**Kick-off: foldable mini camera quadcopter**

Our customer, a consumer brand, wants a palm-sized camera quadcopter that folds into a pocket. Its buyers are first-time flyers, indoors and outside in calm air. We make it under contract, 300,000 a year. It is a cheap product, often bought as a gift, so cost decides wherever safety does not.

Targets:

- Folded, with any removable protection taken off: no more than 85 x 65 x 37 mm.
- Open and ready to fly, everything fitted: within 145 x 145 mm.
- Mass ready to fly: 55 g at most.
- Supply: a single 3.7 V lithium cell, about 10 W in hover, and 0.14 h (8.4 minutes) of hover on a charge.
- Recharge within 90 minutes from an ordinary Micro-USB B lead, whose plug measures 6.85 x 1.8 mm.
- The user swaps the battery without tools, and it must not go home the wrong way round. The pack has to pass IEC 62133-2.
- A 720p picture, with the camera aimed by hand from level to at least 40 degrees down.
- Standing on a table, it takes a hand pressing on top with 20 N. The battery may be shoved home with 30 N.
- Beginners drift into walls. A slow touch should not stop the blades, and whatever breaks on the outside must be replaceable without soldering.
- No wire may show where a finger or a twig can catch it.

Our own floor and regular suppliers cover die casting, turning, stamping, injection moulding, sheet metal, rubber, die cutting, spraying and printing, ultrasonic welding, circuit board assembly, and the usual catalogue motors, cells, switches, connectors and screws.

## Design

**What the brief comes down to**

I plan for 46 g, which leaves room under the 55 g limit. A 20 N hand on the middle of the top puts 5 N on each of four feet. The 30 N shove on the battery must end in the body and not in its contacts. At 300,000 a year and a low price, the plastics are injection moulded, the contacts stamped, the circuit boards assembled by us, and motors, cell, switches, connectors and screws bought.

**Getting four rotors into a pocket**

The rotors stand 72 mm apart across the front and 70 mm fore and aft, with 45 mm propellers. Each arm is 19 mm from pivot to rotor and swings level about a vertical pin. The front arms fold 114° rearward and the rear arms 123° forward.

Folded, the two rotors on a side are only 13 mm apart, so the propellers have to nest. Turned parallel, their centre lines lie 6.0 mm apart. The widest blade beside the other's hub needs 3.05 + 0.3 for its lead + 1.9 = 5.25 mm, which leaves about 0.8 mm there; the blades pass each other with about 0.7 mm.

Two alternatives lose:

- **Arms that fold down.** The hub, 16 mm above the arm's middle, would then point sideways: 2 x (19.1 + 16) = 70 mm against the 65 allowed.
- **Three-bladed propellers.** At best they reach half a radius outward: 2 x (21.1 + 11.3) = 65 mm before any blade width.

The price of this fold is that the guards come off first.

**Lift and power**

Each propeller sits directly on the 1 mm shaft of a 7 x 16 mm brushed coreless motor. Brushless motors would outlast the brushes, but each needs a three-phase driver where a brushed one needs a single transistor. In a cheap product that settles it.

At the motor's rated 0.7 N mm and 38,000 rpm I estimate 20 g of lift per propeller, so 80 / 46 = 1.7 times the weight. In hover, torque falls to 0.7 x 46/80 = 0.40 N mm and speed to about 28,800 rpm. That is 1.2 W at each shaft and 4.9 W in all. With motor losses and the boards I estimate 2.5 A, or 9.3 W at 3.7 V. The motor's own bushes carry the rotor.

**A hollow arm that clicks**

A solid arm with its wires clipped beneath would be one moulding fewer, but it leaves the wires in reach. So the arm is an ABS channel closed from below by an ABS cover. The cover also forms the cup under the motor.

The motor is pushed up against a lip, gripped by three ribs 0.09 mm tight. Two 0.6 mm leads run up a duct in the cup, along the arm and round one side of the pivot. On the other side the arm's eye is solid. This makes the arms two mirrored pairs.

The 5 N foot load bends the root: 5 N x 14.9 mm = 75 N mm on 3.6 mm³ gives about 21 MPa, roughly half of what ABS stands.

The arm is 4.7 mm deep and turns on a 3.5 mm boss in a 4.9 mm fork. The pivot screw pulls the upper jaw onto the boss, so it cannot clamp the arm.

The cover's free end is a spring with a bump, which drops into a dimple at each end of travel. Lifted 0.65 mm it presses with about 4.5 N. At 3.2 mm radius, over 35° flanks with friction, that gives roughly 18 N mm. The motor's peak reaction is 2 N mm, and a thumb needs about 1 N at the rotor to fold the arm.

**Guards and feet**

Each guard is a PP rim on two spokes with a closed collar that clicks onto the motor cup. The rim stands 5.1 mm outside the blade tips, the spokes' upper ends 4.4 mm. A TPE foot is pushed through the bottom of each cup.

**The battery**

Hovering for 0.14 h at 2.5 A takes 0.35 Ah, so I choose a 350 mAh pouch cell, 17 x 33 x 7 mm. A bare cell behind a hatch would save two 1.15 mm case walls in height, but it leaves a soft pouch in the user's fingers. The cell therefore goes into a welded ABS case that slides in from the tail.

- **Wrong way round:** upside down, the case meets a key some 40 mm short of home. Tail first, its thumb tab hits the body.
- **Latch:** a tongue in the lid carries a barb. Pressed fully, it lands on the tray's rim, so the cell keeps its 1 mm to swell.
- **Contacts:** two bronze forks in the pack grip two brass blades on the flight board.
- **Push:** a 1.15 mm bulkhead stops the case. Even taken as a free-standing wall, 30 N x 3.3 mm on 5.5 mm³ is 18 MPa.
- **Charging:** a protection board and a 0.3 A charger with its Micro-USB socket sit in the pack's nose. The charger runs warm, so its thermistor lies at the cell's tab instead.

**Aiming the camera**

A servo would cost money and grams for something the brief lets a hand do. The camera hangs on two 1.8 mm pins between ears under the nose. An O-ring on each pin is squeezed from 1.0 to 0.8 mm and holds the angle by friction. Stops lie at level and at 45° down.

**Body, boards and wiring**

Two 1 mm ABS shells meet at mid-height, and the four pivot screws also close the body. The flight board lies above the battery. The video board lies low in the nose, close to the camera's 21 mm ribbon. Four wires join the two boards. A slider in the belly switches the video off and saves 0.4 A.

The motor leads end in keyed plugs. Folding an arm feeds about 5 mm of lead into a slack loop inside the body.

**What moulding asks of the shapes**

Walls are near 1 mm with draft. The arm and its cover are split so that the wire channel opens downward. The camera housing parts through its tilt axis, so its pins need no slides. The propeller's edges are 0.2 mm thick, and its thicker crest, about 0.85 mm at mid-blade, feeds them. That costs some lift.

**Assembly and service**

1. Build each arm: motor, cover, foot. Build the camera and the pack.
2. Screw the video board into the bottom shell, lay in the camera, then screw down the flight board.
3. Drop the arms onto their bosses and plug in the leads while the body is open.
4. Close the top shell with four screws, press on the propellers, clip on the guards, slide in the pack.

Propellers, guards and battery change without opening the body. An arm takes the four pivot screws and a plug.

**Check against the brief**

- Folded size: met, about 76 x 56 x 33 mm of 85 x 65 x 37, with guards off and the blades turned parallel.
- Open size: met, about 132 x 128 mm of 145 x 145.
- Mass: met by estimate, 46 g of 55.
- Hover power: 9.3 W estimated, to be tested.
- Hover time: missed once the landing counts. 0.35 Ah / 2.5 A is exactly 0.14 h, with no reserve for landing. Before release the pack needs a larger cell, which adds grams and charging time. The present cell fills its case in length, and the 1 mm above it is its room to swell, so how pack and body grow round a larger one has still to be worked out.
- Recharge: the socket's 6.9 x 1.85 mm mouth takes the plug, but the 90 minutes are not shown. 0.35 Ah / 0.3 A is already 70 minutes, and the current tapers off before the cell is full. That taper has to be worked out, and the larger cell needs a charger of more than 0.3 A.
- Battery swap and wrong insertion: met.
- IEC 62133-2: to be tested.
- Camera: tilt met, 0 to 45°. The module is rated 720p; the link is to be tested.
- 20 N on top: the arm root holds a centred hand at 21 MPa. Over the nose, two feet carry up to 10 N each; that makes 42 MPa, about all that ABS stands, and the drain holes near the root add a notch. The root needs a stronger section; the body's lugs are to be tested.
- 30 N on the battery: met at the bulkhead, 18 MPa of ABS's roughly 40.
- Wall contact: to be tested. This is the weak spot, because a hard push still bends a guard into its blade. The force that closes the 4.4 mm has to be worked out; if a slow touch reaches it, the spokes must be stiffened.
- Outside spares without soldering: met. Propellers, guards and feet pull off; arms unplug once the body is open, and the camera once the flight board is lifted out too.
- Hidden wires: missed at the pivots, behind the camera and in the motor cups. Each fork is open on the side toward which its arm folds, and the leads cross just inside that 4.9 mm slot. A finger cannot reach them, but a thin twig could. The camera's ribbon likewise crosses a gap of about 1 mm behind the camera when it is level. Behind the thick root of each camera pin the gap is about 2 mm, and a twig could pass it to the leads in the nose. Two vents in each cup, 2 mm wide, open onto the leads under the motor and must be barred. Before release the forks' open sides and the gaps behind the camera must be closed against twigs, with arm and camera still free to move. A fixed wall across a fork would stand in the folding arm's way, so a cover that moves or gives has to be worked out there, and at the camera a shield that closes at every tilt.
- Low cost: not costed; parts, tools and assembly have to be priced before release.

The model doesn't have these changes yet: it still shows the 350 mAh cell, the 0.3 A charger, the weaker arm root, the open cup vents, the forks' open sides and the open gaps behind the camera.

One more trade-off: with the pack behind the video board, I estimate the centre of mass 4 mm behind the rotors' centre. The rear motors then carry 0.5 + 4/70 = 56 % of the weight and have less in hand.

design.py (build123d, millimetres) builds the pieces and their assembly, and ends with product, the parts list, where each made piece names the folder of its shop programs. Its other words: bodies: what moves as one, the first standing still; joins: how the copies of a body hold; joints: a tree, each at 0 in the pose drawn; after: joints that move first; holds_by: the pair that keeps a setting, or hand, or load; lifted: off the floor for this move; flexible: thin and springy; stops: copies that meet at the end of a range; followers: pushed along until they touch; cables: drawn only; order: each copy with the way it comes from, and how far; show: about six seconds of the product at work; comes_out: pulls right out; limbs: a latch, tab or flap that bends as part of its piece; yearly: how many are made in a year; spec: the ratings, loads, sizes and flows of such a product; turn: leaves its place by turning; drives: what moves each axis; tools: tool points with their payload; balances: it walks, flies, swims or balances. Part 1 of 2:

FILE: design.py
"""Foldable mini camera quadcopter. It stands on its feet, nose toward -y; +x is its left."""
import functools
import math

from build123d import *


WALL = 1
STOUT = 1.15  # wall of the pieces that take knocks: camera and battery case
DRAFT = 1
PLAY = 0.1
BOARD_T, BOARD_R = 0.8, 0.6

# Body: heights over the floor
BELLY, CHINE, NOSE_DECK = 6.5, 9.5, 14.3
FORK_LOW, SEAM, FORK_HIGH = 14.6, 17.5, 19.5  # the arms swing between FORK_LOW and FORK_HIGH
TRIM_SEAT, SHOULDER, DECK, CROWN = 22, 22.3, 23.3, 27.6
FLOOR = BELLY + WALL

# Body: half outlines from nose to tail, and how far each edge bows out (the first and last cross the middle)
BODY_PLAN = [(10.2, -37.3), (14.8, -30.5), (15.4, -8.4), (13, -4.5), (13.7, 9.5), (15.1, 14.5), (13.2, 33.8), (10, 36.9)]
BODY_BOWS = [0.7, 0.3, 0.15, 0, -0.25, 0.15, 0.4, 0.8, 0.6]
BELLY_PLAN = [(8.6, -35.5), (12.5, -29.6), (12.9, -9.1), (10.6, -5.9), (11.2, 8.8), (12.9, 13.8), (11.4, 32.4), (9.4, 34.7)]
BELLY_BOWS = [0.6, 0.25, 0.1, 0, -0.2, 0.15, 0.3, 0.5, 0.5]
CANOPY_EDGE = [(9.9, -34.3), (13.4, -29.9), (13.6, -8.2), (10.5, -4.1), (8.7, 9), (8, 14.5), (6.5, 25.1), (5.4, 26.3)]
CANOPY_BOWS = [0.1, 0.2, 0.15, 0, 0, 0, 0, 0.15, 0]
CANOPY_FOOT = [(12.1, -4.2), (10.4, 9), (9.7, 14.5), (8.4, 26.7), (6.4, 28.5)]  # behind the chest, where it stands on the deck
FOOT_BOWS = [0, 0, 0, 0, 0.5, 0]
CROWN_Y, CROWN_ACROSS, CROWN_ALONG = -2, 48, 400  # highest point, and the canopy's two radii
DECK_PLAN = [(9.2, 14.6), (11.3, 18.4), (10, 30.2), (7, 32.5)]
DECK_BOWS = [0, 0.4, 0.1, 0.8, 0.25]
SHOULDER_PLAN = [(12.6, -4.4), (13.2, 9.6), (14.6, 14.6), (12.8, 33.6), (9.8, 36.5)]  # behind the chest
CANOPY_R, BELLY_R = 0.6, 1.2
CHEST, CHINE_IN = 3, 0.15  # corners of the outline that belong to the chest; lean of the lower side

# Belly and canopy details
VENT_D, VENT_PITCH, VENT_Y = 1.3, 2.7, -4
VENT_ROWS = {0.5: [0, 1, 2, 3, 4, 5, 8, 9, 10, 11, 12, 13], 2.5: [0, 1, 2, 5, 6, 7, 8, 11, 12, 13], 3.5: range(14)}  # by column
LOUVRE_PITCH, LOUVRE_Y, LOUVRE = 2.5, 27.4, (1, 1.5)
BUTTON_Y, BUTTON_R, BUTTON_SLOT, TONGUE_W, TONGUE_ROOT = 8.3, 3.35, 0.65, 4, 14.9
TONGUE_T, BUTTON_GAP, BUTTON_SWING = 0.6, 0.2, 3.6  # the gap lies between its post and the switch
SLIDER_X, SLIDER_Y, SLIDER_TRAVEL, LAMP_Y, LAMP_D = -9.1, -14.7, 1.5, -19.4, 1.5
KNOB = (3, 3.2, 1.7)
TRIM_TIP, TRIM_HIP, TRIM_EDGE, TRIM_TOP = (10.9, 5), (14.6, 14), 0.7, 1.4
TRIM_PEGS, TRIM_PEG_D = [(12.3, 12.6), (11.4, 30.6)], 1.2

# Folding arms: pivot, direction when open, fold, outline of the lug, and how far the wall that closes the fork runs along the arm
FRONT = dict(pivot=(19.4, -25.6), open=-29, fold=114, wall=3.4, lug=[(12, -30), (19.8, -31.4), (22.5, -30), (24.2, -25.6), (23.1, -22.4), (12, -15.8)])
REAR = dict(pivot=(19.1, 25.4), open=30, fold=-123, wall=-1.6, lug=[(12, 14.5), (23, 20.7), (24.3, 24.7), (22.3, 28.6), (19.8, 29.8), (12, 28.3)])
LUG_BOTTOM, LUG_TOP, LUG_BEVEL, LUG_ROOF = 12.4, 21.7, 0.9, 6
PIVOT_D, PIVOT_SEAT = 3.5, 20.5  # boss, and the face under the screw's head
HEEL_R, HEEL_ANGLES, STOP_FROM, STOP_TOP = 4.1, (190, 235), 2.9, 16.9  # the heel behind the eye, and the block that it meets when the arm is open
DETENT_R, DETENT_D, DETENT_H, DETENT_RAMP = 3.2, 1.7, 0.75, 35  # the bump on the cover's finger
DETENT_CONE, DIMPLE_DEPTH = 0.4, 0.37  # the dimple is shallower than the bump, so that the finger stays sprung in it
DETENT_PAST = 3  # both dimples lie beyond their stops, so that the finger holds the arm against them
FINGER_W, FINGER_ROOT, FINGER_LIFT, FINGER_SWING = 2.7, 13, 0.65, 4  # the detent's spring, and its room at the arm's root
COVER_T, ROOF_T = 1.25, 1.3
LEAD_D, LEAD_Z, LEAD_RADII = 0.6, 17.6, (2.15, 2.78)  # motor leads, and where they pass the boss
ARM_L, ARM_W, ARM_ROOT = 19, 6.1, 4.5
ROOT_R = 0.8  # where the eye's solid side steps up into the beam's wall
ARM_BOTTOM, ARM_TOP = FORK_LOW + PLAY, FORK_HIGH - PLAY
ARM_SPLIT, ARM_ROOF = ARM_BOTTOM + COVER_T, ARM_TOP - ROOF_T
DRAIN_AT, DRAIN_D = (5.3, 1.9), 0.8
CHANNEL_W, THROAT_W, THROAT_END = 3.2, 1.6, 9  # for the leads; narrow where the arm bends most
POD_R, POD_TOP, LOOP_REACH, LOOP_W = 4.5, 27.1, 5.8, 3.7
CATCH_REACH, CATCH_W, CATCH_TOP = 5.3, 1.2, 25.6  # the rib that the cover's loop snaps over
COVER_SEAT, SNAP_ROOM = 1.2, 0.2  # the land that the cover rocks on, and how far its loop can be pressed past the catch
CUP_R, CUP_BOTTOM, CUP_VENT_ANGLE, DUCT_R, DUCT_W = 4.55, 6.6, 65, 5.6, 5
ANKLE_D, ANKLE_Z, FOOT_D = 5.7, 3.7, 3.1
FOOT_NECK, FOOT_BARB, FOOT_L = 2.2, 3, 6.3

# Motor, coreless 7 x 16
MOTOR_D, MOTOR_L, SHAFT_D, SHAFT_OUT = 7, 16, 1, 5
MOTOR_Z = POD_TOP - WALL
MOTOR_GRIP, SHAFT_GRIP = 0.09, 0.04  # interference of the seat's crush ribs and of the propeller's bore

# Propeller: radius, chord seen from above, how far its middle leads, and thickness at the crest, which feeds the thin edges
BLADE = [(1.2, 2.6, 0, 1.1), (4.5, 4.3, 0.05, 1), (8, 5.5, 0.15, 0.9), (12.5, 6.1, 0.3, 0.85), (16, 5.6, 0.35, 0.85), (18.8, 4.6, 0.35, 0.8), (20.8, 3.4, 0.25, 0.75), (22, 2.2, 0.15, 0.65), (22.6, 0.9, 0.1, 0.5)]
PROP_PITCH, ROOT_EASE = 19, 7  # takes the motor's rated torque at 38000 rpm, and lifts 20 g; the twist eases off toward the hub
BLADE_LAND, BLADE_CREST = 0.2, 0.38  # thickness at the edges, and where along the chord the section is thickest
HUB_D, HUB_BOTTOM, HUB_TOP, PROP_Z = 3.8, 27.5, 33, 30.6
HUB_DISH = (1, 2.4, 0.25)  # the ring round the pip on the hub's top

# Guard
COLLAR_R, COLLAR_WALL, COLLAR_H, BEAD_D, BEAD_R = 5.45, 0.75, 4, 1.5, 5.5
COLLAR_Z = ARM_BOTTOM - 1.6  # where the spokes leave it, and where its catches lie
COLLAR_PADS, PAD_PLAY = (50, 130), 0.03  # centre the collar on the cup and leave it room to go oval
SNAP_Y, SNAP_LAND, SNAP_RAMP = 4.3, 0.3, 30  # a ridge on each side of the collar clicks into a groove of the cup
SPOKE_D, SPOKE_ANGLE, SPOKE_KNEE, KNEE_R = 1.9, 41, (22, 17), 4
SPOKE_DEPTH = 2.6
RIM_R, RIM_W, RIM_T, RIM_Z = 30, 2.3, 1.6, 29.5
RIM_TIP_R, RIM_TIP_W, RIM_SPAN = 28.7, 1.4, 113

# Camera: z along the lens and y up, from the tilt axis
TILT_Y, TILT_Z, TILT, TILT_MOST = -33.2, 10.2, 24, 45
CAM_R, CAM_CENTRE, CAM_TOP, CAM_FRONT, CAM_BACK, LENS_Y = 5.5, -1.7, 3, 1.85, -3.05, -2.3
BEZEL_D, BEZEL_T = 7.2, 1.05
BEZEL_Z = CAM_FRONT - 0.9
BARREL_D, BARREL_END, BARREL_RIBS, RIB_PITCH = 4, 9.25, 4, 0.95
PIN_D, PIN_END = 1.8, 10.9
RING_CORD = 1  # O-ring 1.8 x 1 on each pin, squeezed by a fifth between barrel and ear
EAR_X, EAR_R, EAR_EDGE = (10.05, 12), 2.5, 0.45
WINDOW_Y, CHIN_R = (-35.4, -29), 2.5
HORN_X, HORN_END = (3.3, 5.3), -5  # stop the camera at level
MODULE, MODULE_BARREL, BARREL_L, RIBBON_W = (6, 6, 1.8), 4.6, 1.15, 6

# Battery
PACK_W, PACK_FRONT, PACK_TAIL, PACK_BOW = 21, -9.5, 36.9, 0.8
PACK_BOTTOM, PACK_TOP, PACK_PLAY = 7.7, 18, 0.25
PACK_RIM, PACK_FLOOR = PACK_TOP - STOUT, PACK_BOTTOM + STOUT
PACK_LEAD = (0.7, 1.3)  # lead-in all round its nose, across and along
KEY_X, KEY_TOP, KEY_Y = 9.3, 9.1, (31.9, 33.6)  # a groove along its lower left edge, and the key in the bay's mouth
TAB_W, TAB_Y, TAB_TOP, GRIP, GRIP_Y = 9.2, (34.1, 37.8), 22.5, (7, 1.4, 1), 35.25
LATCH_ROOT, LATCH_CATCH, LATCH_TRAVEL = 22.5, 0.5, 1.25  # the tab comes down on the tray's rim
SPINE_W, SPINE_FROM, SPINE_TOP, LATCH_TOP = 13, 12, 18.65, 19.2  # the lid is thickened at the latch's root, and the tongue rises from there
LATCH_SWING = round(math.degrees(math.atan(LATCH_TRAVEL / (PACK_TAIL - LATCH_ROOT))), 1)
NOTCH_Y = TAB_Y[0] - 0.2
BAY_TOP, LATCH_ROOF = PACK_TOP + PACK_PLAY, LATCH_TOP + PACK_PLAY
CELL, CELL_Y = (17, 33, 7), 18.25
CELL_FRONT = CELL_Y - CELL[1] / 2
PROTECTION, PROTECTION_Y, PROTECTION_Z = (18.2, 8.8), -8.2, 10.45  # protection board, its front edge and its underside
PROTECTION_PLAN, PROTECTION_TOP = [(PROTECTION[0] / 2, 0), (PROTECTION[0] / 2, PROTECTION[1])], PROTECTION_Z + BOARD_T
CELL_PAD, CHARGE_TAP = (2.8, 7), (8, 7.5)  # on that board: for the cell's tabs and the charger's wires
CHARGER_PLAN, CHARGER_Z = [(5.7, 0), (5.7, 8.8), (4.8, 9.7)], 13.25  # the charger's board lies over it, between the forks
CHARGER_TOP = CHARGER_Z + BOARD_T
CHARGE_HOLE, CHARGE_LAMP = (4.5, 7.2), (2.1, 8.35)  # on that board
HEAT_TAP, HEAT_HOLE, HEAT_LEAD_D = (3.35, 4.9), (2, 6.3), 0.3  # the thermistor's wire, on the protection board and on the charger's
USB, USB_OUT = (7.5, 5, 2.45), 0.7  # Micro-USB B socket, and how far it stands over the board's edge
CONTACT_X, CONTACT_Z = 6.6, 14.7
BLADE_T, BLADE_W, BLADE_Y, BLADE_TIP, BLADE_BEND = 0.6, 2, -15, -6.4, 0.6  # the blades hang from the flight board
BLADE_TAIL, BLADE_TAILS, BLADE_HOLE = 0.9, 2.2, 1.3
FORK_T, FORK_ROOT, FORK_L, FORK_SPRING = 0.4, -2.1, 7, 0.13
FORK_TAIL, FORK_TAILS, FORK_HOLE = 0.6, (2.6, 4.6), 0.9
FORK_LIFT, FORK_SEAT = 0.4, 1.5  # its heel stands clear of the cell's unprotected copper, and its sole begins on its own pole's
TAIL_L = 1.3  # of blades and forks

# Boards
FLIGHT_Z, VIDEO_Z = 18.9, 10.7  # undersides
FLIGHT_FRONT, FLIGHT_REAR = -22, 23  # the mouths of its sockets
FLIGHT_PLAN = [(13.6, FLIGHT_FRONT - 0.7), (13.9, -8.4), (11, -4.8), (11, -1.2), (9.3, -1.2), (9.3, 1.2), (11, 1.2), (11, 11), (13.9, 15.2), (13.9, 18.6), (12.5, 19.8), (9.6, 19.8), (9.6, FLIGHT_REAR)]
FLIGHT_SCREWS = [(side * 12.2, y) for y in (-9.9, 17) for side in (1, -1)]
VIDEO_PLAN = [(12.9, -26.6), (12.9, -12.4), (10, -12.4), (10, -11)]
VIDEO_SCREWS, VIDEO_POSTS = [(-11.1, -24.6), (11.1, -14.6)], [(11.7, -24.6), (-5.5, -12.2)]
RIBBON_MOUTH = -18  # of the camera's socket, far enough back for the stock ribbon of 21 to loop
MOTOR_SOCKET_X = {"front": 8.7, "rear": 4.8}
MOTOR_PLUG = dict(ways=2, pitch=1.25, width=4.25, depth=4.2, height=3.4)  # Molex PicoBlade 53261 and 51021
VIDEO_PLUG = dict(ways=4, pitch=1, width=6, depth=4.25, height=2.9)  # JST SH, side entry
PLUG_GRIP, PLUG_IN, SOCKET_WALL = 1.2, 3, 0.5
PLUG_FIT = 0.02
LINK_HOLES = [(4.2 + 1.8 * k, -25.4) for k in range(VIDEO_PLUG["ways"])]  # the video board's pigtail
FLIGHT_AERIAL, VIDEO_AERIAL = (-9.4, 11), (-7.8, -25.2)
BAROMETER, FOAM, FOAM_R = (0, -9.4), (5, 5, 3), 0.5
TACT, TACT_H, TACT_TRAVEL = (4.2, 3.2, 1.8), 2.5, 0.2  # PTS810 pattern
SLIDE, LEVER, LEVER_END = (2.6, 5.6, 3), 1.2, 5.5
PIVOT_SCREW, BOARD_SCREW = (1.7, 6, 3.2, 1.4), (1.4, 4, 2.7, 1.15)  # thread, length, head, its height
BOSS_D, PILOT_FLOOR = 3.1, 0.7  # the floor is what the belly keeps under a screw's hole

UP, DOWN = (Align.CENTER, Align.CENTER, Align.MIN), (Align.CENTER, Align.CENTER, Align.MAX)
SLOPE = math.tan(math.radians(DRAFT))


def polar(r, angle):
    return r * math.cos(math.radians(angle)), r * math.sin(math.radians(angle))


def level(z):
    return Plane.XY.offset(z)


def ring(points, bows, z, inset=0):
    """A closed outline at height z, counter-clockwise; the edge that arrives at each point bows out by its number."""
    corners = [Vector(*p) for p in points]
    chords = [b - a for a, b in zip(corners[-1:] + corners, corners)]
    normals = [Vector(c.Y, -c.X).normalized() for c in chords]
    turns = [math.degrees(2 * math.atan(2 * bow / c.length)) for bow, c in zip(bows, chords)]
    moved = []
    for k, corner in enumerate(corners):
        after = (k + 1) % len(corners)
        a, b = normals[k].rotate(Axis.Z, turns[k]), normals[after].rotate(Axis.Z, -turns[after])
        moved.append(corner - (a + b) * (inset / (1 + a.dot(b))))
    with BuildSketch(level(z)) as outline:
        with BuildLine():
            for k, bow in enumerate(bows):
                if bow:
                    SagittaArc(moved[k - 1], moved[k], -bow * (moved[k] - moved[k - 1]).length / chords[k].length)
                else:
                    Line(moved[k - 1], moved[k])
        make_face()
    return outline.sketch


def both_sides(half):
    return [*half, *[(-x, y) for x, y in reversed(half)]]


def plan(half, bows, z, inset=0):
    """The symmetric outline of a half outline."""
    return ring(both_sides(half), [*bows, *bows[-2:0:-1]], z, inset)


def block(x, y, z0, z1, draft=0):
    """A rib or pocket over the ranges x and y at z0, which narrows by its draft on the way to z1."""
    with BuildPart() as solid:
        with BuildSketch(level(z0)):
            with Locations((sum(x) / 2, sum(y) / 2)):
                Rectangle(abs(x[1] - x[0]), abs(y[1] - y[0]))
        extrude(amount=z1 - z0, taper=draft)
    return solid.part


def post(at, d, z0, z1, draft=DRAFT):
    """A boss or core pin, d across at z0, which narrows by its draft on the way to z1."""
    r = d / 2 - abs(z1 - z0) * math.tan(math.radians(draft))
    with BuildPart() as solid:
        with Locations((*at, min(z0, z1))):
            if draft:
                Cone(*((d / 2, r) if z1 > z0 else (r, d / 2)), abs(z1 - z0), align=UP)
            else:
                Cylinder(r, abs(z1 - z0), align=UP)
    return solid.part


def pair(shape):
    return [shape, shape.mirror(Plane.YZ)]


def pilot(at, screw, z, depth):
    """The hole that a thread-forming screw enters at z, with its lead-in."""
    d = round(0.8 * screw[0], 1)
    return [post(at, d, z, z - depth, 0.5), post(at, d + 0.4, z, z - 0.25, 45)]


def arm_frame(corner):
    return Location((*corner["pivot"], 0), (0, 0, corner["open"]))


# ---------------------------------------------------------------- shells

def chin(inset):
    """What is taken from under the nose; its slope is the camera's stop at full tilt."""
    reach = TILT_Y + TILT_Z + (inset - CAM_BACK) * math.sqrt(2)  # y + z along the slope
    knee = WINDOW_Y[1] + inset * 0.8
    with BuildPart() as cut:
        with BuildSketch(Plane.YZ) as profile:
            sole = BELLY + inset - 0.03
            Polygon((-45, 4), (-15, 4), (-15, sole), (reach - sole, sole), (knee, reach - knee), (TILT_Y + 1.8 + inset * 0.6, NOSE_DECK + inset), (-45, NOSE_DECK + inset), align=None)
            fillet(profile.vertices().sort_by_distance((reach - sole, sole, 0))[0], CHIN_R - inset)
        extrude(amount=20, both=True)
    return cut.part


@functools.cache
def tub(inset=0):
    """The lower body; with an inset, the room in it."""
    with BuildPart() as body:
        if inset:
            loft([plan(BELLY_PLAN, BELLY_BOWS, BELLY + inset, inset / 2), plan(BODY_PLAN, BODY_BOWS, CHINE + inset / 3, CHINE_IN + inset),
                  plan(BODY_PLAN, BODY_BOWS, SEAM, CHINE_IN / 2 + inset)], ruled=True)
        else:
            loft([plan(BELLY_PLAN, BELLY_BOWS, BELLY), plan(BODY_PLAN, BODY_BOWS, CHINE, CHINE_IN), plan(BODY_PLAN, BODY_BOWS, FORK_LOW)], ruled=True)
            fillet(body.edges().group_by(Axis.Z)[0], BELLY_R)
            extrude(plan(BODY_PLAN, BODY_BOWS, FORK_LOW), SEAM - FORK_LOW)
        add(chin(inset), mode=Mode.SUBTRACT)
    return body.part


def crown_z(x, y):
    return CROWN - x ** 2 / (2 * CROWN_ACROSS) - (y - CROWN_Y) ** 2 / (2 * CROWN_ALONG)


def under_crown(inset):
    """All that lies under the canopy's doubly curved top."""
    with BuildPart() as dome:
        for y in (CROWN_Y - 45, CROWN_Y, CROWN_Y + 45):
            side, top = crown_z(20, y) - inset, crown_z(0, y) - inset
            with BuildSketch(Plane.XZ.offset(-y)):
                with BuildLine():
                    Polyline((-20, side), (-20, BELLY), (20, BELLY), (20, side))
                    ThreePointArc((20, side), (0, top), (-20, side))
                make_face()
        loft()
    return dome.part


def hood_ring(z, inset):
    """The upper body's outline at height z. The facets rise from the body's side in the chest, and from the deck behind it."""
    feet = [(*p, FORK_HIGH) for p in BODY_PLAN[:CHEST]] + [(*p, DECK) for p in CANOPY_FOOT]
    shares = [(z - z0) / (crown_z(*edge) - z0) for (_, _, z0), edge in zip(feet, CANOPY_EDGE)]
    half = [(x0 + (x1 - x0) * t, y0 + (y1 - y0) * t) for (x0, y0, _), (x1, y1), t in zip(feet, CANOPY_EDGE, shares)]
    share = (z - FORK_HIGH) / (CROWN - FORK_HIGH)
    bows = [low + (high - low) * share for low, high in zip(BODY_BOWS[:CHEST], CANOPY_BOWS)] + (CANOPY_BOWS[CHEST:] if z > DECK else FOOT_BOWS)
    if z < DECK:
        half[CHEST:], bows[CHEST:] = SHOULDER_PLAN, BODY_BOWS[CHEST:]
    return plan(half, bows, z - inset, inset * 0.8)


def trim_area(grow, z):
    """The U round deck and canopy that the trim covers, grown toward them."""
    (x0, y0), (x1, y1) = TRIM_TIP, TRIM_HIP
    with BuildSketch(level(z)) as area:
        Polygon(*both_sides([(x0 + 0.5, y0 - grow), (x1 + 2 + grow, y1 + 4 - grow), (20, 45)]), align=None)
        add(plan(DECK_PLAN, DECK_BOWS, 0, grow), mode=Mode.SUBTRACT)
        add(plan(CANOPY_FOOT, FOOT_BOWS, 0, grow - 0.1), mode=Mode.SUBTRACT)
    return area.sketch


def tail_notch(grow=0):
    """Where the battery's thumb tab shows."""
    half = TAB_W / 2 + 0.25 + grow
    return block((-half, half), (NOTCH_Y - grow, 45), FLOOR, CROWN)


@functools.cache
def hood(inset=0):
    """The upper body with deck and canopy; with an inset, the room in it."""
    with BuildPart() as body:
        loft([plan(BODY_PLAN, BODY_BOWS, FORK_HIGH - inset / 3, inset), *[hood_ring(z, inset) for z in (SHOULDER, DECK, CROWN + 0.2)]], ruled=True)
        add(under_crown(inset), mode=Mode.INTERSECT)
        if not inset:
            fillet(body.faces().sort_by(Axis.Z)[-1].edges(), CANOPY_R)
        extrude(plan(BODY_PLAN, BODY_BOWS, SEAM, inset), FORK_HIGH - inset / 3 - SEAM)
        extrude(trim_area(inset, TRIM_SEAT - inset), 3, mode=Mode.SUBTRACT)
        extrude(plan(DECK_PLAN, DECK_BOWS, TRIM_SEAT - inset, inset), DECK - TRIM_SEAT + 0.1)
        add(tail_notch(inset), mode=Mode.SUBTRACT)
    return body.part


def lug(corner, z_face, z_back):
    """One jaw of an arm's fork, with the wall that closes it on the side away from the fold."""
    way, straight = math.copysign(1, z_back - z_face), [0] * len(corner["lug"])
    closed = -math.copysign(1, corner["fold"])
    with BuildPart() as jaw:
        loft([ring(corner["lug"], straight, z, inset) for z, inset in ((z_face, 0), (z_back - way * 1.2, 0), (z_back, LUG_BEVEL))], ruled=True)
        if way < 0:  # the lower jaw has a ridge along the arm
            rise = 15 * math.tan(math.radians(LUG_ROOF))
            with BuildSketch(Plane(arm_frame(corner) * Plane.YZ.location)):
                Polygon((0, z_back + 0.05), (15, z_back + rise), (15, SEAM), (-15, SEAM), (-15, z_back + rise), align=None)
            extrude(amount=15, both=True, mode=Mode.INTERSECT)
        with BuildPart():
            extrude(ring(corner["lug"], straight, z_face), SEAM - z_face, dir=(0, 0, 1))
            add(arm_frame(corner) * block((-12, corner["wall"]), (closed * (ARM_W / 2 + PLAY), closed * 12), FORK_LOW, FORK_HIGH), mode=Mode.INTERSECT)
            add(post(corner["pivot"], 2 * (HEEL_R + 0.2), FORK_LOW, FORK_HIGH, 0), mode=Mode.SUBTRACT)
    return jaw.part


def fold_stops(corner):
    """In the corner between lower jaw and body: the block that the open arm's heel meets, and the pad that the folded arm lies against."""
    way = math.copysign(1, corner["fold"])
    heel, folded = arm_frame(corner) * Rot(0, 0, way * (HEEL_ANGLES[0] - 180)), arm_frame(corner) * Rot(0, 0, corner["fold"])
    with BuildPart() as stops:
        add(heel * block((-12, -STOP_FROM), (0, way * 12), FORK_LOW, STOP_TOP))
        add(folded * block((ARM_ROOT + 0.3, 12), (0, way * 12), FORK_LOW, SEAM))
        add(folded * block((ARM_ROOT - 0.2, ARM_L), (-way * ARM_W, way * ARM_W / 2), FORK_LOW, SEAM), mode=Mode.SUBTRACT)
        add(folded * block((0, ARM_L), (-way * ARM_W, way * (FINGER_W / 2 + 0.3)), FORK_LOW, SEAM), mode=Mode.SUBTRACT)
        extrude(ring(corner["lug"], [0] * len(corner["lug"]), FORK_LOW), SEAM - FORK_LOW, dir=(0, 0, 1), mode=Mode.INTERSECT)
    return stops.part


def detent_cone(at, tip):
    """The point of the detent's bump, with its tip at that height."""
    return post(at, DETENT_D, tip + DETENT_CONE, tip, 90 - DETENT_RAMP)


def lead_gap(corner):
    """Where the motor leads pass the body's side."""
    y = corner["pivot"][1] + math.copysign(sum(LEAD_RADII) / 2, corner["fold"])
    return block((12.5, 16.5), (y - 1.2, y + 1.2), STOP_TOP, LEAD_Z + 1.1)


def bay_mouth():
    """The battery's opening in the tail."""
    half = PACK_W / 2 + PACK_PLAY
    return block((-half, half), (32, 45), BAY_TOP, FLOOR, DRAFT) + block((-GRIP[0] / 2 - 0.4, GRIP[0] / 2 + 0.4), (GRIP_Y - 0.3, 44), FLOOR, BELLY - 0.5)


def camera_window():
    """The opening that the camera is laid in through, with the saddles for its pins."""
    top, r = NOSE_DECK + WALL + 0.6, PIN_D / 2 + PLAY
    with BuildPart() as window:
        with BuildSketch(Plane.YZ):
            with BuildLine():
                seat = ThreePointArc((TILT_Y - r, TILT_Z), (TILT_Y, TILT_Z - r), (TILT_Y + r, TILT_Z))
                Polyline(seat @ 1, (TILT_Y + r + 0.15, top), (TILT_Y - r - 0.15, top), seat @ 0)
            make_face()
        extrude(amount=EAR_X[1], both=True)
        add(block((-PIN_END - 0.2, PIN_END + 0.2), (-40, -25), top, BELLY, DRAFT), mode=Mode.INTERSECT)
        lean = (top - TILT_Z) * SLOPE
        add(block((-EAR_X[0] - lean, EAR_X[0] + lean), (WINDOW_Y[0] - lean, WINDOW_Y[1] + lean), top, TILT_Z, DRAFT))
        add(block((-EAR_X[0] - 0.9, EAR_X[0] + 0.9), (TILT_Y - 2.1, TILT_Y + 2.1), top, NOSE_DECK - 0.5, 25))  # leads the O-rings in
    return window.part


def camera_ear():
    with BuildPart() as ear:
        top = NOSE_DECK + WALL / 2
        with BuildSketch(Plane.YZ.offset(EAR_X[0])):
            with BuildLine():
                nose = ThreePointArc((TILT_Y - EAR_R, TILT_Z), (TILT_Y, TILT_Z - EAR_R), (TILT_Y + EAR_R, TILT_Z))
                Polyline(nose @ 1, (TILT_Y + EAR_R + 0.15, top), (TILT_Y - EAR_R - 0.15, top), nose @ 0)
            make_face()
        extrude(amount=3)
        add(block((0, EAR_X[1] + 0.1), (-40, -25), top, BELLY, DRAFT), mode=Mode.INTERSECT)
        fillet(ear.faces().sort_by(Axis.X)[-1].edges().sort_by(Axis.Z)[:-1], EAR_EDGE)
        loft([plan(BODY_PLAN, BODY_BOWS, BELLY, 0.35), plan(BODY_PLAN, BODY_BOWS, top, 0.15)], mode=Mode.INTERSECT)
    return ear.part


def make_bottom_shell():
    root, bulkhead_top = FLOOR - WALL / 2, CONTACT_Z - 1.5
    guide = PACK_W / 2 + PACK_PLAY - (BAY_TOP - root) * SLOPE
    with BuildPart() as shell:
        add(tub())
        for corner in (FRONT, REAR):
            add(pair(lug(corner, FORK_LOW, LUG_BOTTOM)) + pair(fold_stops(corner)))
        add(tub(WALL), mode=Mode.SUBTRACT)
        add(pair(camera_ear()))
        add(camera_window(), mode=Mode.SUBTRACT)
        add(bay_mouth(), mode=Mode.SUBTRACT)
        with BuildPart():  # ribs and bosses
            add(pair(block((3.6, 4.5), (PACK_FRONT, 34), root, PACK_BOTTOM)))  # the battery's rails
            for y in (-2.7, 6, 29):
                add(pair(block((guide, 16), (y - 0.55, y + 0.55), root, FORK_LOW, DRAFT / 2)))  # its side guides
            add(block((-16, 16), (PACK_FRONT - 1.15, PACK_FRONT), root, bulkhead_top, DRAFT / 2))
            for x, y in FLIGHT_SCREWS:
                add(block((x, math.copysign(16, x)), (y - 0.55, y + 0.55), root, FORK_LOW, DRAFT / 2))
                add(post((x, y), BOSS_D + 0.1, root, SEAM, DRAFT / 2))
            for at in VIDEO_SCREWS:
                add(post(at, BOSS_D, root, VIDEO_Z))
            for at in VIDEO_POSTS:
                add(post(at, 1.5, root, VIDEO_Z))
            add(block((KEY_X + PACK_PLAY, 16), KEY_Y, root, KEY_TOP - PACK_PLAY))  # stops a pack that is upside down
            add(pair(block((HORN_X[0] - 0.2, HORN_X[1] + 0.2), (WINDOW_Y[1] + 0.1, WINDOW_Y[1] + 1.1), CHINE, TILT_Z + CAM_TOP - STOUT)))  # the camera's horns land here
            add(tub(WALL / 2), mode=Mode.INTERSECT)
        for at in FLIGHT_SCREWS:
            add(post(at, BOSS_D + 0.1 - (SEAM - root) * SLOPE, SEAM, FLIGHT_Z, DRAFT / 2))
        for corner in (FRONT, REAR):
            with BuildPart() as boss:  # the arm's pivot
                add(post(corner["pivot"], PIVOT_D + 0.1, FORK_LOW, ARM_ROOF - 0.1))
                add(post(corner["pivot"], PIVOT_D, FORK_LOW, FORK_HIGH, 0))
                chamfer(boss.edges().group_by(Axis.Z)[-1], 0.2)
            add(boss.part.mirror(Plane.YZ))
            cuts = [lead_gap(corner), *pilot(corner["pivot"], PIVOT_SCREW, FORK_HIGH, FORK_HIGH - PIVOT_SEAT + PIVOT_SCREW[1] + 0.5)]
            past = math.copysign(DETENT_PAST, corner["fold"])
            for turn in (-past, corner["fold"] + past):  # detent dimples, open and folded
                cuts.append(arm_frame(corner) * detent_cone(polar(DETENT_R, turn), FORK_LOW - DIMPLE_DEPTH))
            add([c for cut in cuts for c in pair(cut)], mode=Mode.SUBTRACT)
        seats = [(at, FLIGHT_Z) for at in FLIGHT_SCREWS] + [(at, VIDEO_Z) for at in VIDEO_SCREWS]
        add([c for at, z in seats for c in pilot(at, BOARD_SCREW, z, min(BOARD_SCREW[1], z - BELLY - PILOT_FLOOR))], mode=Mode.SUBTRACT)
        with BuildSketch(level(BELLY)):
            with Locations(*[(s * column * VENT_PITCH, VENT_Y + row * VENT_PITCH) for s in (1, -1) for column, rows in VENT_ROWS.items() for row in rows]):
                Circle(VENT_D / 2)
            with Locations((SLIDER_X, LAMP_Y)):
                Circle(LAMP_D / 2)
            with Locations((SLIDER_X, SLIDER_Y - SLIDER_TRAVEL / 2)):
                RectangleRounded(LEVER + 0.8, LEVER + SLIDER_TRAVEL + 0.6, 0.3)
        extrude(amount=WALL + 0.01, mode=Mode.SUBTRACT)
    return shell.part


def button_slot():
    """The keyhole that frees the power button."""
    with BuildPart() as slot:
        with BuildSketch(level(DECK + 1.5)) as keyhole:
            with Locations((0, BUTTON_Y)):
                Circle(BUTTON_R + BUTTON_SLOT)
                Rectangle(TONGUE_W + 2 * BUTTON_SLOT, TONGUE_ROOT - BUTTON_Y, align=(Align.CENTER, Align.MIN))
                Circle(BUTTON_R, mode=Mode.SUBTRACT)
                Rectangle(TONGUE_W, 10, align=(Align.CENTER, Align.MIN), mode=Mode.SUBTRACT)
            fillet(keyhole.vertices().group_by(Axis.Y)[-1], 0.28)
        extrude(amount=CROWN - DECK)
    return slot.part


def make_top_shell():
    half = PACK_W / 2 + PACK_PLAY
    with BuildPart() as shell:
        add(hood())
        for corner in (FRONT, REAR):
            add(pair(lug(corner, FORK_HIGH, LUG_TOP)))
        add(hood(WALL), mode=Mode.SUBTRACT)
        with BuildPart():  # ribs and posts
            add(pair(block((half - 1.1, 16), (-0.6, 0.6), CROWN, PACK_TOP + PLAY, DRAFT / 2)))  # these four hold the battery down, closely at its contacts
            add(pair(block((7, 8.1), (30, 34), CROWN, BAY_TOP, DRAFT / 2)))
            add(post((0, BUTTON_Y), 2, CROWN, FLIGHT_Z + BOARD_T + TACT_H + BUTTON_GAP))
            add(hood(WALL / 2), mode=Mode.INTERSECT)
        with BuildPart():
            add(pair(block((EAR_X[0] - 0.1, PIN_END + 0.2), (TILT_Y - 0.95, TILT_Y + 0.95), CROWN, TILT_Z + PIN_D / 2 + PLAY, DRAFT / 2)))  # keep the camera's pins in their saddles
            add(hood(WALL / 2) + block((-12, 12), (-36, -30), BELLY, SEAM), mode=Mode.INTERSECT)
        add(pair(block((half + 0.05, half + 1), (-0.5, 0.5), PACK_TOP + PLAY, SEAM - 1.5)))  # locate it in the bottom shell
        add(bay_mouth(), mode=Mode.SUBTRACT)
        for width, top in ((SPINE_W, SPINE_TOP + PACK_PLAY), (TAB_W, LATCH_ROOF)):  # the way for the lid's spine and its latch
            add(block((-width / 2 - PACK_PLAY, width / 2 + PACK_PLAY), (32, 45), BAY_TOP, top), mode=Mode.SUBTRACT)
        for corner in (FRONT, REAR):
            cuts = [lead_gap(corner), post(corner["pivot"], PIVOT_SCREW[0] + 0.2, FORK_HIGH, LUG_TOP, 0), post(corner["pivot"], PIVOT_SCREW[2] + 0.2, PIVOT_SEAT, LUG_TOP, 0)]
            add([c for cut in cuts for c in pair(cut)], mode=Mode.SUBTRACT)
        add([c for at in TRIM_PEGS for c in pair(post(at, TRIM_PEG_D, TRIM_SEAT, TRIM_SEAT - WALL - 0.01, 0))], mode=Mode.SUBTRACT)
        with BuildSketch(level(TRIM_SEAT)):
            with Locations((0, LOUVRE_Y)):
                with GridLocations(LOUVRE_PITCH, 0, 4, 1):
                    RectangleRounded(*LOUVRE, 0.2)
        extrude(amount=CROWN - TRIM_SEAT, mode=Mode.SUBTRACT)
        add(button_slot(), mode=Mode.SUBTRACT)
        with BuildPart(mode=Mode.SUBTRACT):  # the tongue is thinned from below
            add(block((-TONGUE_W / 2 - 0.3, TONGUE_W / 2 + 0.3), (BUTTON_Y + BUTTON_R, TONGUE_ROOT), DECK, CROWN))
            add(under_crown(TONGUE_T), mode=Mode.INTERSECT)
        with BuildPart():  # the relief that the finger feels on the button
            with BuildSketch(level(crown_z(0, BUTTON_Y) - WALL / 2)):
                with Locations((0, BUTTON_Y)):
                    Circle(2.65)
                    Circle(2.15, mode=Mode.SUBTRACT)
                    Polygon((0, 0), (-4, -2.5), (0, -5), (4, -2.5), align=None, mode=Mode.SUBTRACT)
                with Locations((0, BUTTON_Y - 1.2)):
                    SlotOverall(2.3, 0.5, rotation=90)
            extrude(amount=2)
            add(under_crown(-0.25), mode=Mode.INTERSECT)
    return shell.part


def make_tail_trim():
    with BuildPart() as trim:
        edge = BODY_PLAN[:CHEST] + SHOULDER_PLAN
        loft([plan(edge, BODY_BOWS, TRIM_SEAT, 0.1), plan(edge, BODY_BOWS, TRIM_SEAT + TRIM_EDGE, 0.2), plan(edge, BODY_BOWS, TRIM_SEAT + TRIM_TOP, 1.7)], ruled=True)
        extrude(trim_area(-0.06, TRIM_SEAT), TRIM_TOP + 1, mode=Mode.INTERSECT)
        add(tail_notch(), mode=Mode.SUBTRACT)
        for at in TRIM_PEGS:
            add(pair(post(at, TRIM_PEG_D - PLAY, TRIM_SEAT, TRIM_SEAT - WALL, 0)))
    return trim.part


def make_slider_knob():
    with BuildPart() as knob:
        with BuildSketch():
            RectangleRounded(*KNOB[:2], 0.5)
        extrude(amount=-KNOB[2], taper=3)
        fillet(knob.edges().group_by(Axis.Z)[0], 0.35)
        Box(LEVER + PLAY, LEVER + PLAY, BELLY - PLAY - LEVER_END, align=DOWN, mode=Mode.SUBTRACT)
    return knob.part


# ---------------------------------------------------------------- arms: x runs from the pivot to the motor

def beam_outline(z):
    """Eye, beam and pod, seen from above."""
    with BuildSketch(level(z)) as outline:
        Circle(ARM_W / 2)
        Rectangle(ARM_L, ARM_W, align=(Align.MIN, Align.CENTER))
        with Locations((ARM_L, 0)):
            Circle(POD_R)
    return outline.sketch


def drains():
    return [post((DRAIN_AT[0], s * DRAIN_AT[1]), DRAIN_D, ARM_BOTTOM, ARM_TOP, 0) for s in (1, -1)]


def make_arm_a():
    """It folds toward +y. The leads pass the boss on that side; on the other the eye fills the fork, and its heel meets the stop."""
    eye, wall = PIVOT_D + 2 * PLAY, FINGER_W / 2 + 0.15
    rise, step, far = FINGER_LIFT / (FINGER_ROOT - ARM_ROOT), ARM_ROOT - ROOT_R, ARM_L + LOOP_REACH
    with BuildPart() as arm:
        extrude(beam_outline(ARM_SPLIT), ARM_TOP - ARM_SPLIT)
        chamfer([e for e in arm.edges().group_by(Axis.Z)[-1] if e.geom_type == GeomType.LINE and e.length > 10], 0.4)
        with BuildPart() as sleeve:
            add(post((ARM_L, 0), 2 * POD_R, ARM_TOP, POD_TOP, 0.8))
            fillet(sleeve.edges().group_by(Axis.Z)[-1], 0.5)
        with BuildPart() as catch:
            add(block((ARM_L + MOTOR_D / 2, ARM_L + CATCH_REACH), (-CATCH_W / 2, CATCH_W / 2), ARM_SPLIT, CATCH_TOP, DRAFT / 2))
            chamfer(catch.edges().group_by(Axis.Z)[0].sort_by(Axis.X)[-1], 0.7)
        for end, side in ((0, -ARM_W), (ARM_ROOT, 0)):  # one wall of the beam ends at the leads, the other runs on into the eye
            add(block((-ARM_W, end), (side, ARM_W), ARM_SPLIT, ARM_ROOF), mode=Mode.SUBTRACT)
        with BuildSketch(Plane.XZ):  # room for the cover's finger to lift, and for its loop to click home
            Polygon((0, ARM_SPLIT), (FINGER_ROOT, ARM_SPLIT), (0, ARM_SPLIT + rise * FINGER_ROOT), align=None)
            Polygon((FINGER_ROOT + COVER_SEAT, ARM_SPLIT), (far, ARM_SPLIT), (far, ARM_SPLIT + SNAP_ROOM), align=None)
        extrude(amount=ARM_W, both=True, mode=Mode.SUBTRACT)
        with BuildSketch(level(ARM_ROOF)) as heel:  # the heel
            Circle(HEEL_R)
            Polygon((0, 0), *[polar(ARM_W, angle) for angle in HEEL_ANGLES], align=None, mode=Mode.INTERSECT)
        extrude(amount=ROOF_T)
        with BuildSketch(level(ARM_ROOF)):  # the eye's solid side
            Circle(ARM_W / 2)
            Polygon((0, 0), polar(ARM_W, HEEL_ANGLES[0]), (0, -ARM_W), align=None, mode=Mode.INTERSECT)
            with Locations((0, -wall)):
                Rectangle(ARM_ROOT, ARM_W / 2 - wall, align=(Align.MIN, Align.MAX))
            add(heel.sketch_local)
        extrude(amount=ARM_BOTTOM - ARM_ROOF, taper=DRAFT / 2)
        with BuildSketch(Plane.XZ) as root:  # it blends into the beam's wall
            Polygon((step, ARM_BOTTOM), (FINGER_ROOT, ARM_BOTTOM), (FINGER_ROOT, ARM_SPLIT), (step, ARM_SPLIT + rise * (FINGER_ROOT - step)), align=None)
            fillet(root.vertices().sort_by(Axis.Y)[-1], ROOT_R)
        extrude(amount=ARM_W, both=True, mode=Mode.SUBTRACT)
        for start, width in ((0, THROAT_W), (THROAT_END, CHANNEL_W)):
            add(block((start, ARM_L), (-width / 2, width / 2), ARM_SPLIT, ARM_ROOF), mode=Mode.SUBTRACT)
        with BuildPart(mode=Mode.SUBTRACT):  # seat for a 7 x 16 coreless motor, which three straight ribs grip
            add(post((ARM_L, 0), MOTOR_D + 0.04, MOTOR_Z, ARM_SPLIT, -0.5))
            for angle in (0, 120, -120):
                add(Location((ARM_L, 0, 0), (0, 0, angle)) * block(((MOTOR_D - MOTOR_GRIP) / 2, POD_R), (-0.3, 0.3), ARM_SPLIT + 0.4, MOTOR_Z), mode=Mode.SUBTRACT)
        add(post((ARM_L, 0), MOTOR_D + 0.5, ARM_SPLIT, ARM_SPLIT + 0.8, 25), mode=Mode.SUBTRACT)
        add(post((ARM_L, 0), HUB_D + 0.6, MOTOR_Z, POD_TOP, 0), mode=Mode.SUBTRACT)
        add([post((0, 0), eye, ARM_BOTTOM, ARM_TOP, 0), post((0, 0), eye + 0.4, ARM_BOTTOM, ARM_BOTTOM + 0.3, 45), *drains()], mode=Mode.SUBTRACT)
    return arm.part


def make_arm_b():
    return mirror(make_arm_a(), Plane.XZ)


def cup(inset=0):
    """The motor's cup with the duct for its leads; with an inset, the room in it."""
    top = ARM_SPLIT if inset else ARM_BOTTOM
    with BuildPart() as solid:
        add(post((ARM_L, 0), 2 * (CUP_R - inset * 0.92), top, CUP_BOTTOM + inset, 0.6))
        add(block((ARM_L - DUCT_R + inset, ARM_L), (inset - DUCT_W / 2, DUCT_W / 2 - inset), top, CUP_BOTTOM + inset, 0.6))
        if not inset:
            fillet([e for e in solid.edges() if e.center().X < ARM_L - DUCT_R + 0.3 and e.length > 8], 1)
            chamfer(solid.edges().group_by(Axis.Z)[0], 0.4)
    return solid.part


def cup_vents():
    return [Location((ARM_L, 0, 0), (0, 0, 180 + s * CUP_VENT_ANGLE)) * block((3.1, 6), (-1, 1), CUP_BOTTOM - 1, MOTOR_Z - MOTOR_L - 1) for s in (1, -1)]


def loop_window():
    """The opening in the cover's loop, which the arm's catch stands in."""
    half = CATCH_W / 2 + 0.15
    return block((ARM_L + POD_R + 0.06, ARM_L + LOOP_REACH + 0.5), (-half, half), ARM_BOTTOM, CATCH_TOP, DRAFT / 2)


def snap_ridges(x):
    """The ridges in the guard's collar, and their grooves in the cup, round a pod at x."""
    rise = (COLLAR_R - COLLAR_WALL + 0.1 - SNAP_Y) / math.tan(math.radians(SNAP_RAMP))
    with BuildPart() as ridge:
        with BuildSketch(Plane.YZ.offset(x)):
            with Locations((SNAP_Y, COLLAR_Z)):
                Trapezoid(SNAP_LAND + 2 * rise, COLLAR_R - COLLAR_WALL + 0.1 - SNAP_Y, SNAP_RAMP, rotation=90, align=(Align.CENTER, Align.MAX))
        extrude(amount=2.2, both=True)
    return [ridge.part, ridge.part.mirror(Plane.XZ)]

def make_arm_cover():
    with BuildPart() as cover:
        extrude(beam_outline(ARM_BOTTOM), COVER_T)
        chamfer([e for e in cover.edges().group_by(Axis.Z)[0] if e.geom_type == GeomType.LINE and e.length > 10], 0.25)
        add(block((-ARM_W, ARM_ROOT + PLAY), (-ARM_W, ARM_W), ARM_BOTTOM, ARM_SPLIT), mode=Mode.SUBTRACT)
        add(block((DETENT_R - 1, ARM_ROOT + PLAY), (-FINGER_W / 2, FINGER_W / 2), ARM_BOTTOM, ARM_SPLIT))  # the finger's tip lies in the fork
        tip = ARM_BOTTOM - DETENT_H
        add([post((DETENT_R, 0), DETENT_D, ARM_BOTTOM, tip + DETENT_CONE, 0), detent_cone((DETENT_R, 0), tip)])  # drawn unsprung; it clicks into the lug
        with BuildPart() as key:  # a close fit in the arm's channel, so that the finger cannot turn aside
            add(block((FINGER_ROOT, FINGER_ROOT + 1.2), (-CHANNEL_W / 2, CHANNEL_W / 2), ARM_SPLIT, ARM_SPLIT + 0.7))
            chamfer(key.edges().filter_by(Axis.X).group_by(Axis.Z)[-1], 0.25)
        add(cup())
        add(snap_ridges(ARM_L), mode=Mode.SUBTRACT)
        with BuildPart() as ankle:
            add(post((ARM_L, 0), ANKLE_D, CUP_BOTTOM, ANKLE_Z, 2))
            fillet(ankle.edges().group_by(Axis.Z)[0], 0.4)
        add(block((ARM_L, ARM_L + LOOP_REACH), (-LOOP_W / 2, LOOP_W / 2), ARM_BOTTOM, ARM_SPLIT))
        with BuildPart() as loop:
            add(block((ARM_L + POD_R + PLAY, ARM_L + LOOP_REACH), (-LOOP_W / 2, LOOP_W / 2), ARM_SPLIT, CATCH_TOP + 1.3, DRAFT / 2))
            chamfer(loop.edges().group_by(Axis.Z)[-1].sort_by(Axis.X)[0], 0.4)
        add([cup(WALL), loop_window()], mode=Mode.SUBTRACT)
        for angle in (-60, 60):  # the motor's rim stands on these
            add(Location((ARM_L, 0, 0), (0, 0, angle)) * block((2.6, 3.9), (-0.6, 0.6), CUP_BOTTOM + WALL / 2, MOTOR_Z - MOTOR_L - SNAP_ROOM))
        add(post((ARM_L, 0), FOOT_NECK + PLAY, ANKLE_Z, CUP_BOTTOM, 0), mode=Mode.SUBTRACT)  # the foot's barb is pushed through here
        add(post((ARM_L, 0), FOOT_BARB + 0.3, CUP_BOTTOM + WALL, ANKLE_Z + STOUT), mode=Mode.SUBTRACT)
        add(cup_vents() + drains(), mode=Mode.SUBTRACT)
    return cover.part


def make_foot():
    barb = ANKLE_Z + STOUT
    with BuildPart() as foot:
        with BuildSketch(Plane.XZ):
            Polygon((0, 0), (FOOT_D / 2 - 0.08, 0), (FOOT_D / 2, ANKLE_Z), (FOOT_NECK / 2, ANKLE_Z), (FOOT_NECK / 2, barb), (FOOT_BARB / 2, barb),
                    (FOOT_BARB / 2, barb + 0.3), (FOOT_NECK / 2 - 0.2, FOOT_L), (0, FOOT_L), align=None)
        revolve(axis=Axis.Z)
        fillet(foot.edges().filter_by(GeomType.CIRCLE).sort_by(Axis.Z)[0], 0.5)
    return foot.part


def spoke_line():
    """A spoke's centre line, as radius and height."""
    return [(COLLAR_R - 0.5, COLLAR_Z), SPOKE_KNEE, (RIM_TIP_R - 0.5, RIM_Z - 0.1)]


def collar_outline(grow):
    """The collar's bore; grown by its wall, its outside."""
    bore = COLLAR_R - COLLAR_WALL
    with BuildSketch() as outline:
        Circle(bore + grow)
        RectangleRounded(DUCT_R + bore - CUP_R + grow, DUCT_W + 2 * (PAD_PLAY + grow), 1 + grow, align=(Align.MAX, Align.CENTER))
    return outline.sketch


def make_guard():
    with BuildPart() as guard:
        with BuildSketch(level(RIM_Z - RIM_T / 2)):
            with BuildLine():
                outer = ThreePointArc(polar(RIM_TIP_R + RIM_TIP_W / 2, -RIM_SPAN / 2), (RIM_R, 0), polar(RIM_TIP_R + RIM_TIP_W / 2, RIM_SPAN / 2))
                inner = ThreePointArc(polar(RIM_TIP_R - RIM_TIP_W / 2, -RIM_SPAN / 2), (RIM_R - RIM_W, 0), polar(RIM_TIP_R - RIM_TIP_W / 2, RIM_SPAN / 2))
                TangentArc(outer @ 1, inner @ 1, tangent=outer % 1)
                TangentArc(outer @ 0, inner @ 0, tangent=-(outer % 0))
            make_face()
        extrude(amount=RIM_T)
        for s in (1, -1):
            plane = Plane.XZ.rotated((0, 0, s * SPOKE_ANGLE))
            with BuildLine(plane) as path:
                FilletPolyline(*spoke_line(), radius=KNEE_R)
            with BuildSketch(Plane(path.line @ 0, plane.z_dir, path.line % 0)):
                Ellipse(SPOKE_D / 2, SPOKE_DEPTH / 2)
            sweep()
        foot = ARM_BOTTOM - COLLAR_H
        with BuildSketch(level(foot)):  # the collar is closed round cup and duct, which keeps it from cocking and turning
            add(collar_outline(COLLAR_WALL))
            with PolarLocations(BEAD_R, 3):
                Circle(BEAD_D / 2)
        extrude(amount=COLLAR_H)
        with BuildPart(mode=Mode.SUBTRACT):
            with BuildSketch(level(foot)):
                add(collar_outline(0))
                with Locations(*[Rot(0, 0, s * angle) * Pos(CUP_R + PAD_PLAY + 0.5, 0) for angle in COLLAR_PADS for s in (1, -1)]):
                    Circle(0.5, mode=Mode.SUBTRACT)
            extrude(amount=COLLAR_H)
            add(snap_ridges(0), mode=Mode.SUBTRACT)
        add(post((0, 0), 2 * (COLLAR_R - COLLAR_WALL) + 0.4, ARM_BOTTOM, ARM_BOTTOM - 0.7, 30), mode=Mode.SUBTRACT)
    return guard.part


def blade_slope(r):
    return PROP_PITCH / (2 * math.pi * math.hypot(r, ROOT_EASE))


def propeller(hand):
    """Two twisted blades of a flat-bottomed aerofoil; hand 1 turns counter-clockwise seen from above."""
    crest = hand * (1 - 2 * BLADE_CREST)
    with BuildPart() as blade:
        for r, chord, lead, thick in BLADE:
            y, z, land = chord / 2, hand * chord / 2 * blade_slope(r), BLADE_LAND / 2
            with BuildSketch(Plane((r, hand * lead, lead * blade_slope(r)), (0, 1, 0), (1, 0, 0))):
                with BuildLine():
                    Polyline((-y, land - z), (-y, -land - z), (y, z - land), (y, z + land))
                    Spline((y, z + land), (crest * y, crest * z + thick - land), (-y, land - z))
                make_face()
        loft()
    with BuildPart() as prop:
        with Locations((0, 0, PROP_Z)):
            with PolarLocations(0, 2):
                add(blade.part)
        with BuildPart() as hub:
            add([post((0, 0), HUB_D, PROP_Z, z) for z in (HUB_BOTTOM, HUB_TOP)])
            fillet(hub.edges().group_by(Axis.Z)[-1], 0.4)
        with BuildSketch(level(HUB_TOP)):
            Circle(HUB_DISH[1] / 2)
            Circle(HUB_DISH[0] / 2, mode=Mode.SUBTRACT)
        extrude(amount=-HUB_DISH[2], mode=Mode.SUBTRACT)
        add(post((0, 0), SHAFT_D - SHAFT_GRIP, HUB_BOTTOM, MOTOR_Z + SHAFT_OUT, 0), mode=Mode.SUBTRACT)  # pressed on the motor's 1 mm shaft
        add(post((0, 0), SHAFT_D + 0.5, HUB_BOTTOM, HUB_BOTTOM + 0.35, 45), mode=Mode.SUBTRACT)
    return prop.part


def make_propeller_a():
    return propeller(-1)


def make_propeller_b():
    return propeller(1)


def make_motor_can():
    with BuildPart() as can:
        Cylinder(MOTOR_D / 2, MOTOR_L, align=DOWN)
        fillet(can.edges().group_by(Axis.Z)[-1], 0.4)
        Cylinder(1.25, 0.5, align=UP)  # nose of the front bush
        with Locations((0, 0, -MOTOR_L)):
            Cylinder(MOTOR_D / 2 - 0.5, 0.4, align=UP, mode=Mode.SUBTRACT)  # the brush cap lies inside the rim
        with Locations((0, 0, 0.5)):
            Cylinder(SHAFT_D / 2 + 0.03, MOTOR_L - 2.5, align=DOWN, mode=Mode.SUBTRACT)
    return can.part


def make_motor_shaft():
    with BuildPart() as shaft:
        with Locations((0, 0, SHAFT_OUT)):
            Cylinder(SHAFT_D / 2, SHAFT_OUT + MOTOR_L - 3, align=DOWN)
        chamfer(shaft.edges().group_by(Axis.Z)[-1], 0.1)
    return shaft.part


# ---------------------------------------------------------------- camera: x is the tilt axis, z looks out through the lens

def camera_outline(z, inset=0):
    with BuildSketch(level(z)) as outline:
        r = CAM_R - inset
        with BuildLine():
            chin_arc = ThreePointArc((-r, CAM_CENTRE), (0, CAM_CENTRE - r), (r, CAM_CENTRE))
            Polyline(chin_arc @ 1, (r, CAM_TOP - inset), (-r, CAM_TOP - inset), chin_arc @ 0)
        make_face()
    return outline.sketch


def make_camera_housing():
    ledge = CAM_BACK + WALL + MODULE[2]
    with BuildPart() as housing:
        loft([camera_outline(CAM_BACK, 0.04), camera_outline(0)])
        extrude(camera_outline(0), CAM_FRONT)
        fillet(housing.edges().group_by(Axis.Z)[-1], 0.3)
        with BuildSketch():  # ribbed barrel and pin
            Polygon((CAM_R - 0.3, 0), (PIN_END, 0), (PIN_END, PIN_D / 2 - 0.2), (PIN_END - 0.2, PIN_D / 2), (BARREL_END, PIN_D / 2),
                    (BARREL_END, BARREL_D / 2 - 0.3), (CAM_R - 0.3, BARREL_D / 2 - 0.3), align=None)
            with Locations(*[(BARREL_END - 0.45 - k * RIB_PITCH, BARREL_D / 2 - 0.35) for k in range(BARREL_RIBS)]):
                Circle(0.35)
        add(revolve(axis=Axis.X).mirror(Plane.YZ))
        extrude(camera_outline(CAM_BACK, STOUT), ledge - CAM_BACK, mode=Mode.SUBTRACT)
        add(post((0, LENS_Y), BEZEL_D, CAM_FRONT, BEZEL_Z, 0), mode=Mode.SUBTRACT)
        add(post((0, LENS_Y), MODULE_BARREL + 0.1, CAM_BACK, CAM_FRONT, 0), mode=Mode.SUBTRACT)
        add(pair(block(HORN_X, (CAM_TOP - STOUT, CAM_TOP - 0.1), CAM_BACK, HORN_END)))
        for s in (1, -1):  # clock the module and seat the back
            add(block((s * (MODULE[0] / 2 + 0.1), s * (CAM_R - WALL / 2)), (LENS_Y - 0.6, LENS_Y + 0.6), CAM_BACK + WALL, ledge))
    return housing.part


def make_camera_back():
    with BuildPart() as back:
        extrude(camera_outline(CAM_BACK, STOUT + PLAY / 2), WALL)
        chamfer(back.edges().group_by(Axis.Z)[-1], 0.2)
        add(block((-RIBBON_W / 2 - 0.2, RIBBON_W / 2 + 0.2), (CAM_TOP - STOUT - 1, CAM_TOP), CAM_BACK, 0), mode=Mode.SUBTRACT)  # the ribbon's way out
    return back.part


def make_lens_bezel():
    r = (BEZEL_D - PLAY) / 2
    with BuildPart() as bezel:
        with BuildSketch(Plane.XZ):
            Polygon((1.85, 0), (r - 0.2, 0), (r, 0.2), (r, BEZEL_T), (r - 0.7, BEZEL_T), (r - 0.8, BEZEL_T - 0.15), (1.85, BEZEL_T - 0.35), align=None)
        revolve(axis=Axis.Z)
    return bezel.part


def make_friction_ring():
    with BuildPart() as o_ring:
        Torus((PIN_D + RING_CORD) / 2, RING_CORD / 2)
    return o_ring.part


def make_camera_module():
    with BuildPart() as module:
        Box(*MODULE, align=UP)
        fillet(module.edges().filter_by(Axis.Z), 1.1)
        with Locations((0, 0, MODULE[2])):
            Cylinder(MODULE_BARREL / 2, BARREL_L, align=UP)
    return module.part


def make_camera_lens():
    with BuildPart() as lens:
        with BuildSketch(Plane.XZ):
            with BuildLine():
                Polyline((0, 0.9), (0, 0), (1.75, 0), (1.75, 0.4))
                TangentArc((0, 0.9), (1.75, 0.4), tangent=(1, 0))
            make_face()
        revolve(axis=Axis.Z)
    return lens.part


# ---------------------------------------------------------------- battery

def pack_outline(z, inset=0):
    """The case at height z, with the lead-in at its nose's corners; with an inset, the room in it."""
    half, lean = PACK_W / 2, max(PACK_RIM - z, 0) * SLOPE
    nose = [(half, PACK_FRONT)] if inset else [(half - PACK_LEAD[0], PACK_FRONT), (half, PACK_FRONT + PACK_LEAD[1])]
    return plan([*nose, (half, PACK_TAIL - PACK_BOW)], [0] * (len(nose) + 1) + [PACK_BOW], z, inset + lean)


def across(corners, width):
    """A profile of corners (y, z), drawn across the middle."""
    with BuildPart() as prism:
        with BuildSketch(Plane.YZ):
            Polygon(*corners, align=None)
        extrude(amount=width / 2, both=True)
    return prism.part


def pack_lead(z, way):
    """What the lead-in takes off the nose at the face z; way points into the case."""
    rise, run = PACK_LEAD
    return across([(PACK_FRONT - run, z), (PACK_FRONT + run, z), (PACK_FRONT - run, z + 2 * way * rise)], PACK_W + 2)


def pack_slots():
    """Openings in the nose for the blades and the charging socket; the lid closes them from above."""
    wall, half, usb = (PACK_FRONT - 1, PACK_FRONT + 1.6), BLADE_W / 2 + 0.4, USB[0] / 2 + 0.2
    return [*pair(block((CONTACT_X - half, CONTACT_X + half), wall, PACK_RIM, CONTACT_Z - 1.6, DRAFT)), block((-usb, usb), wall, PACK_RIM, CHARGER_TOP - PLAY, DRAFT)]
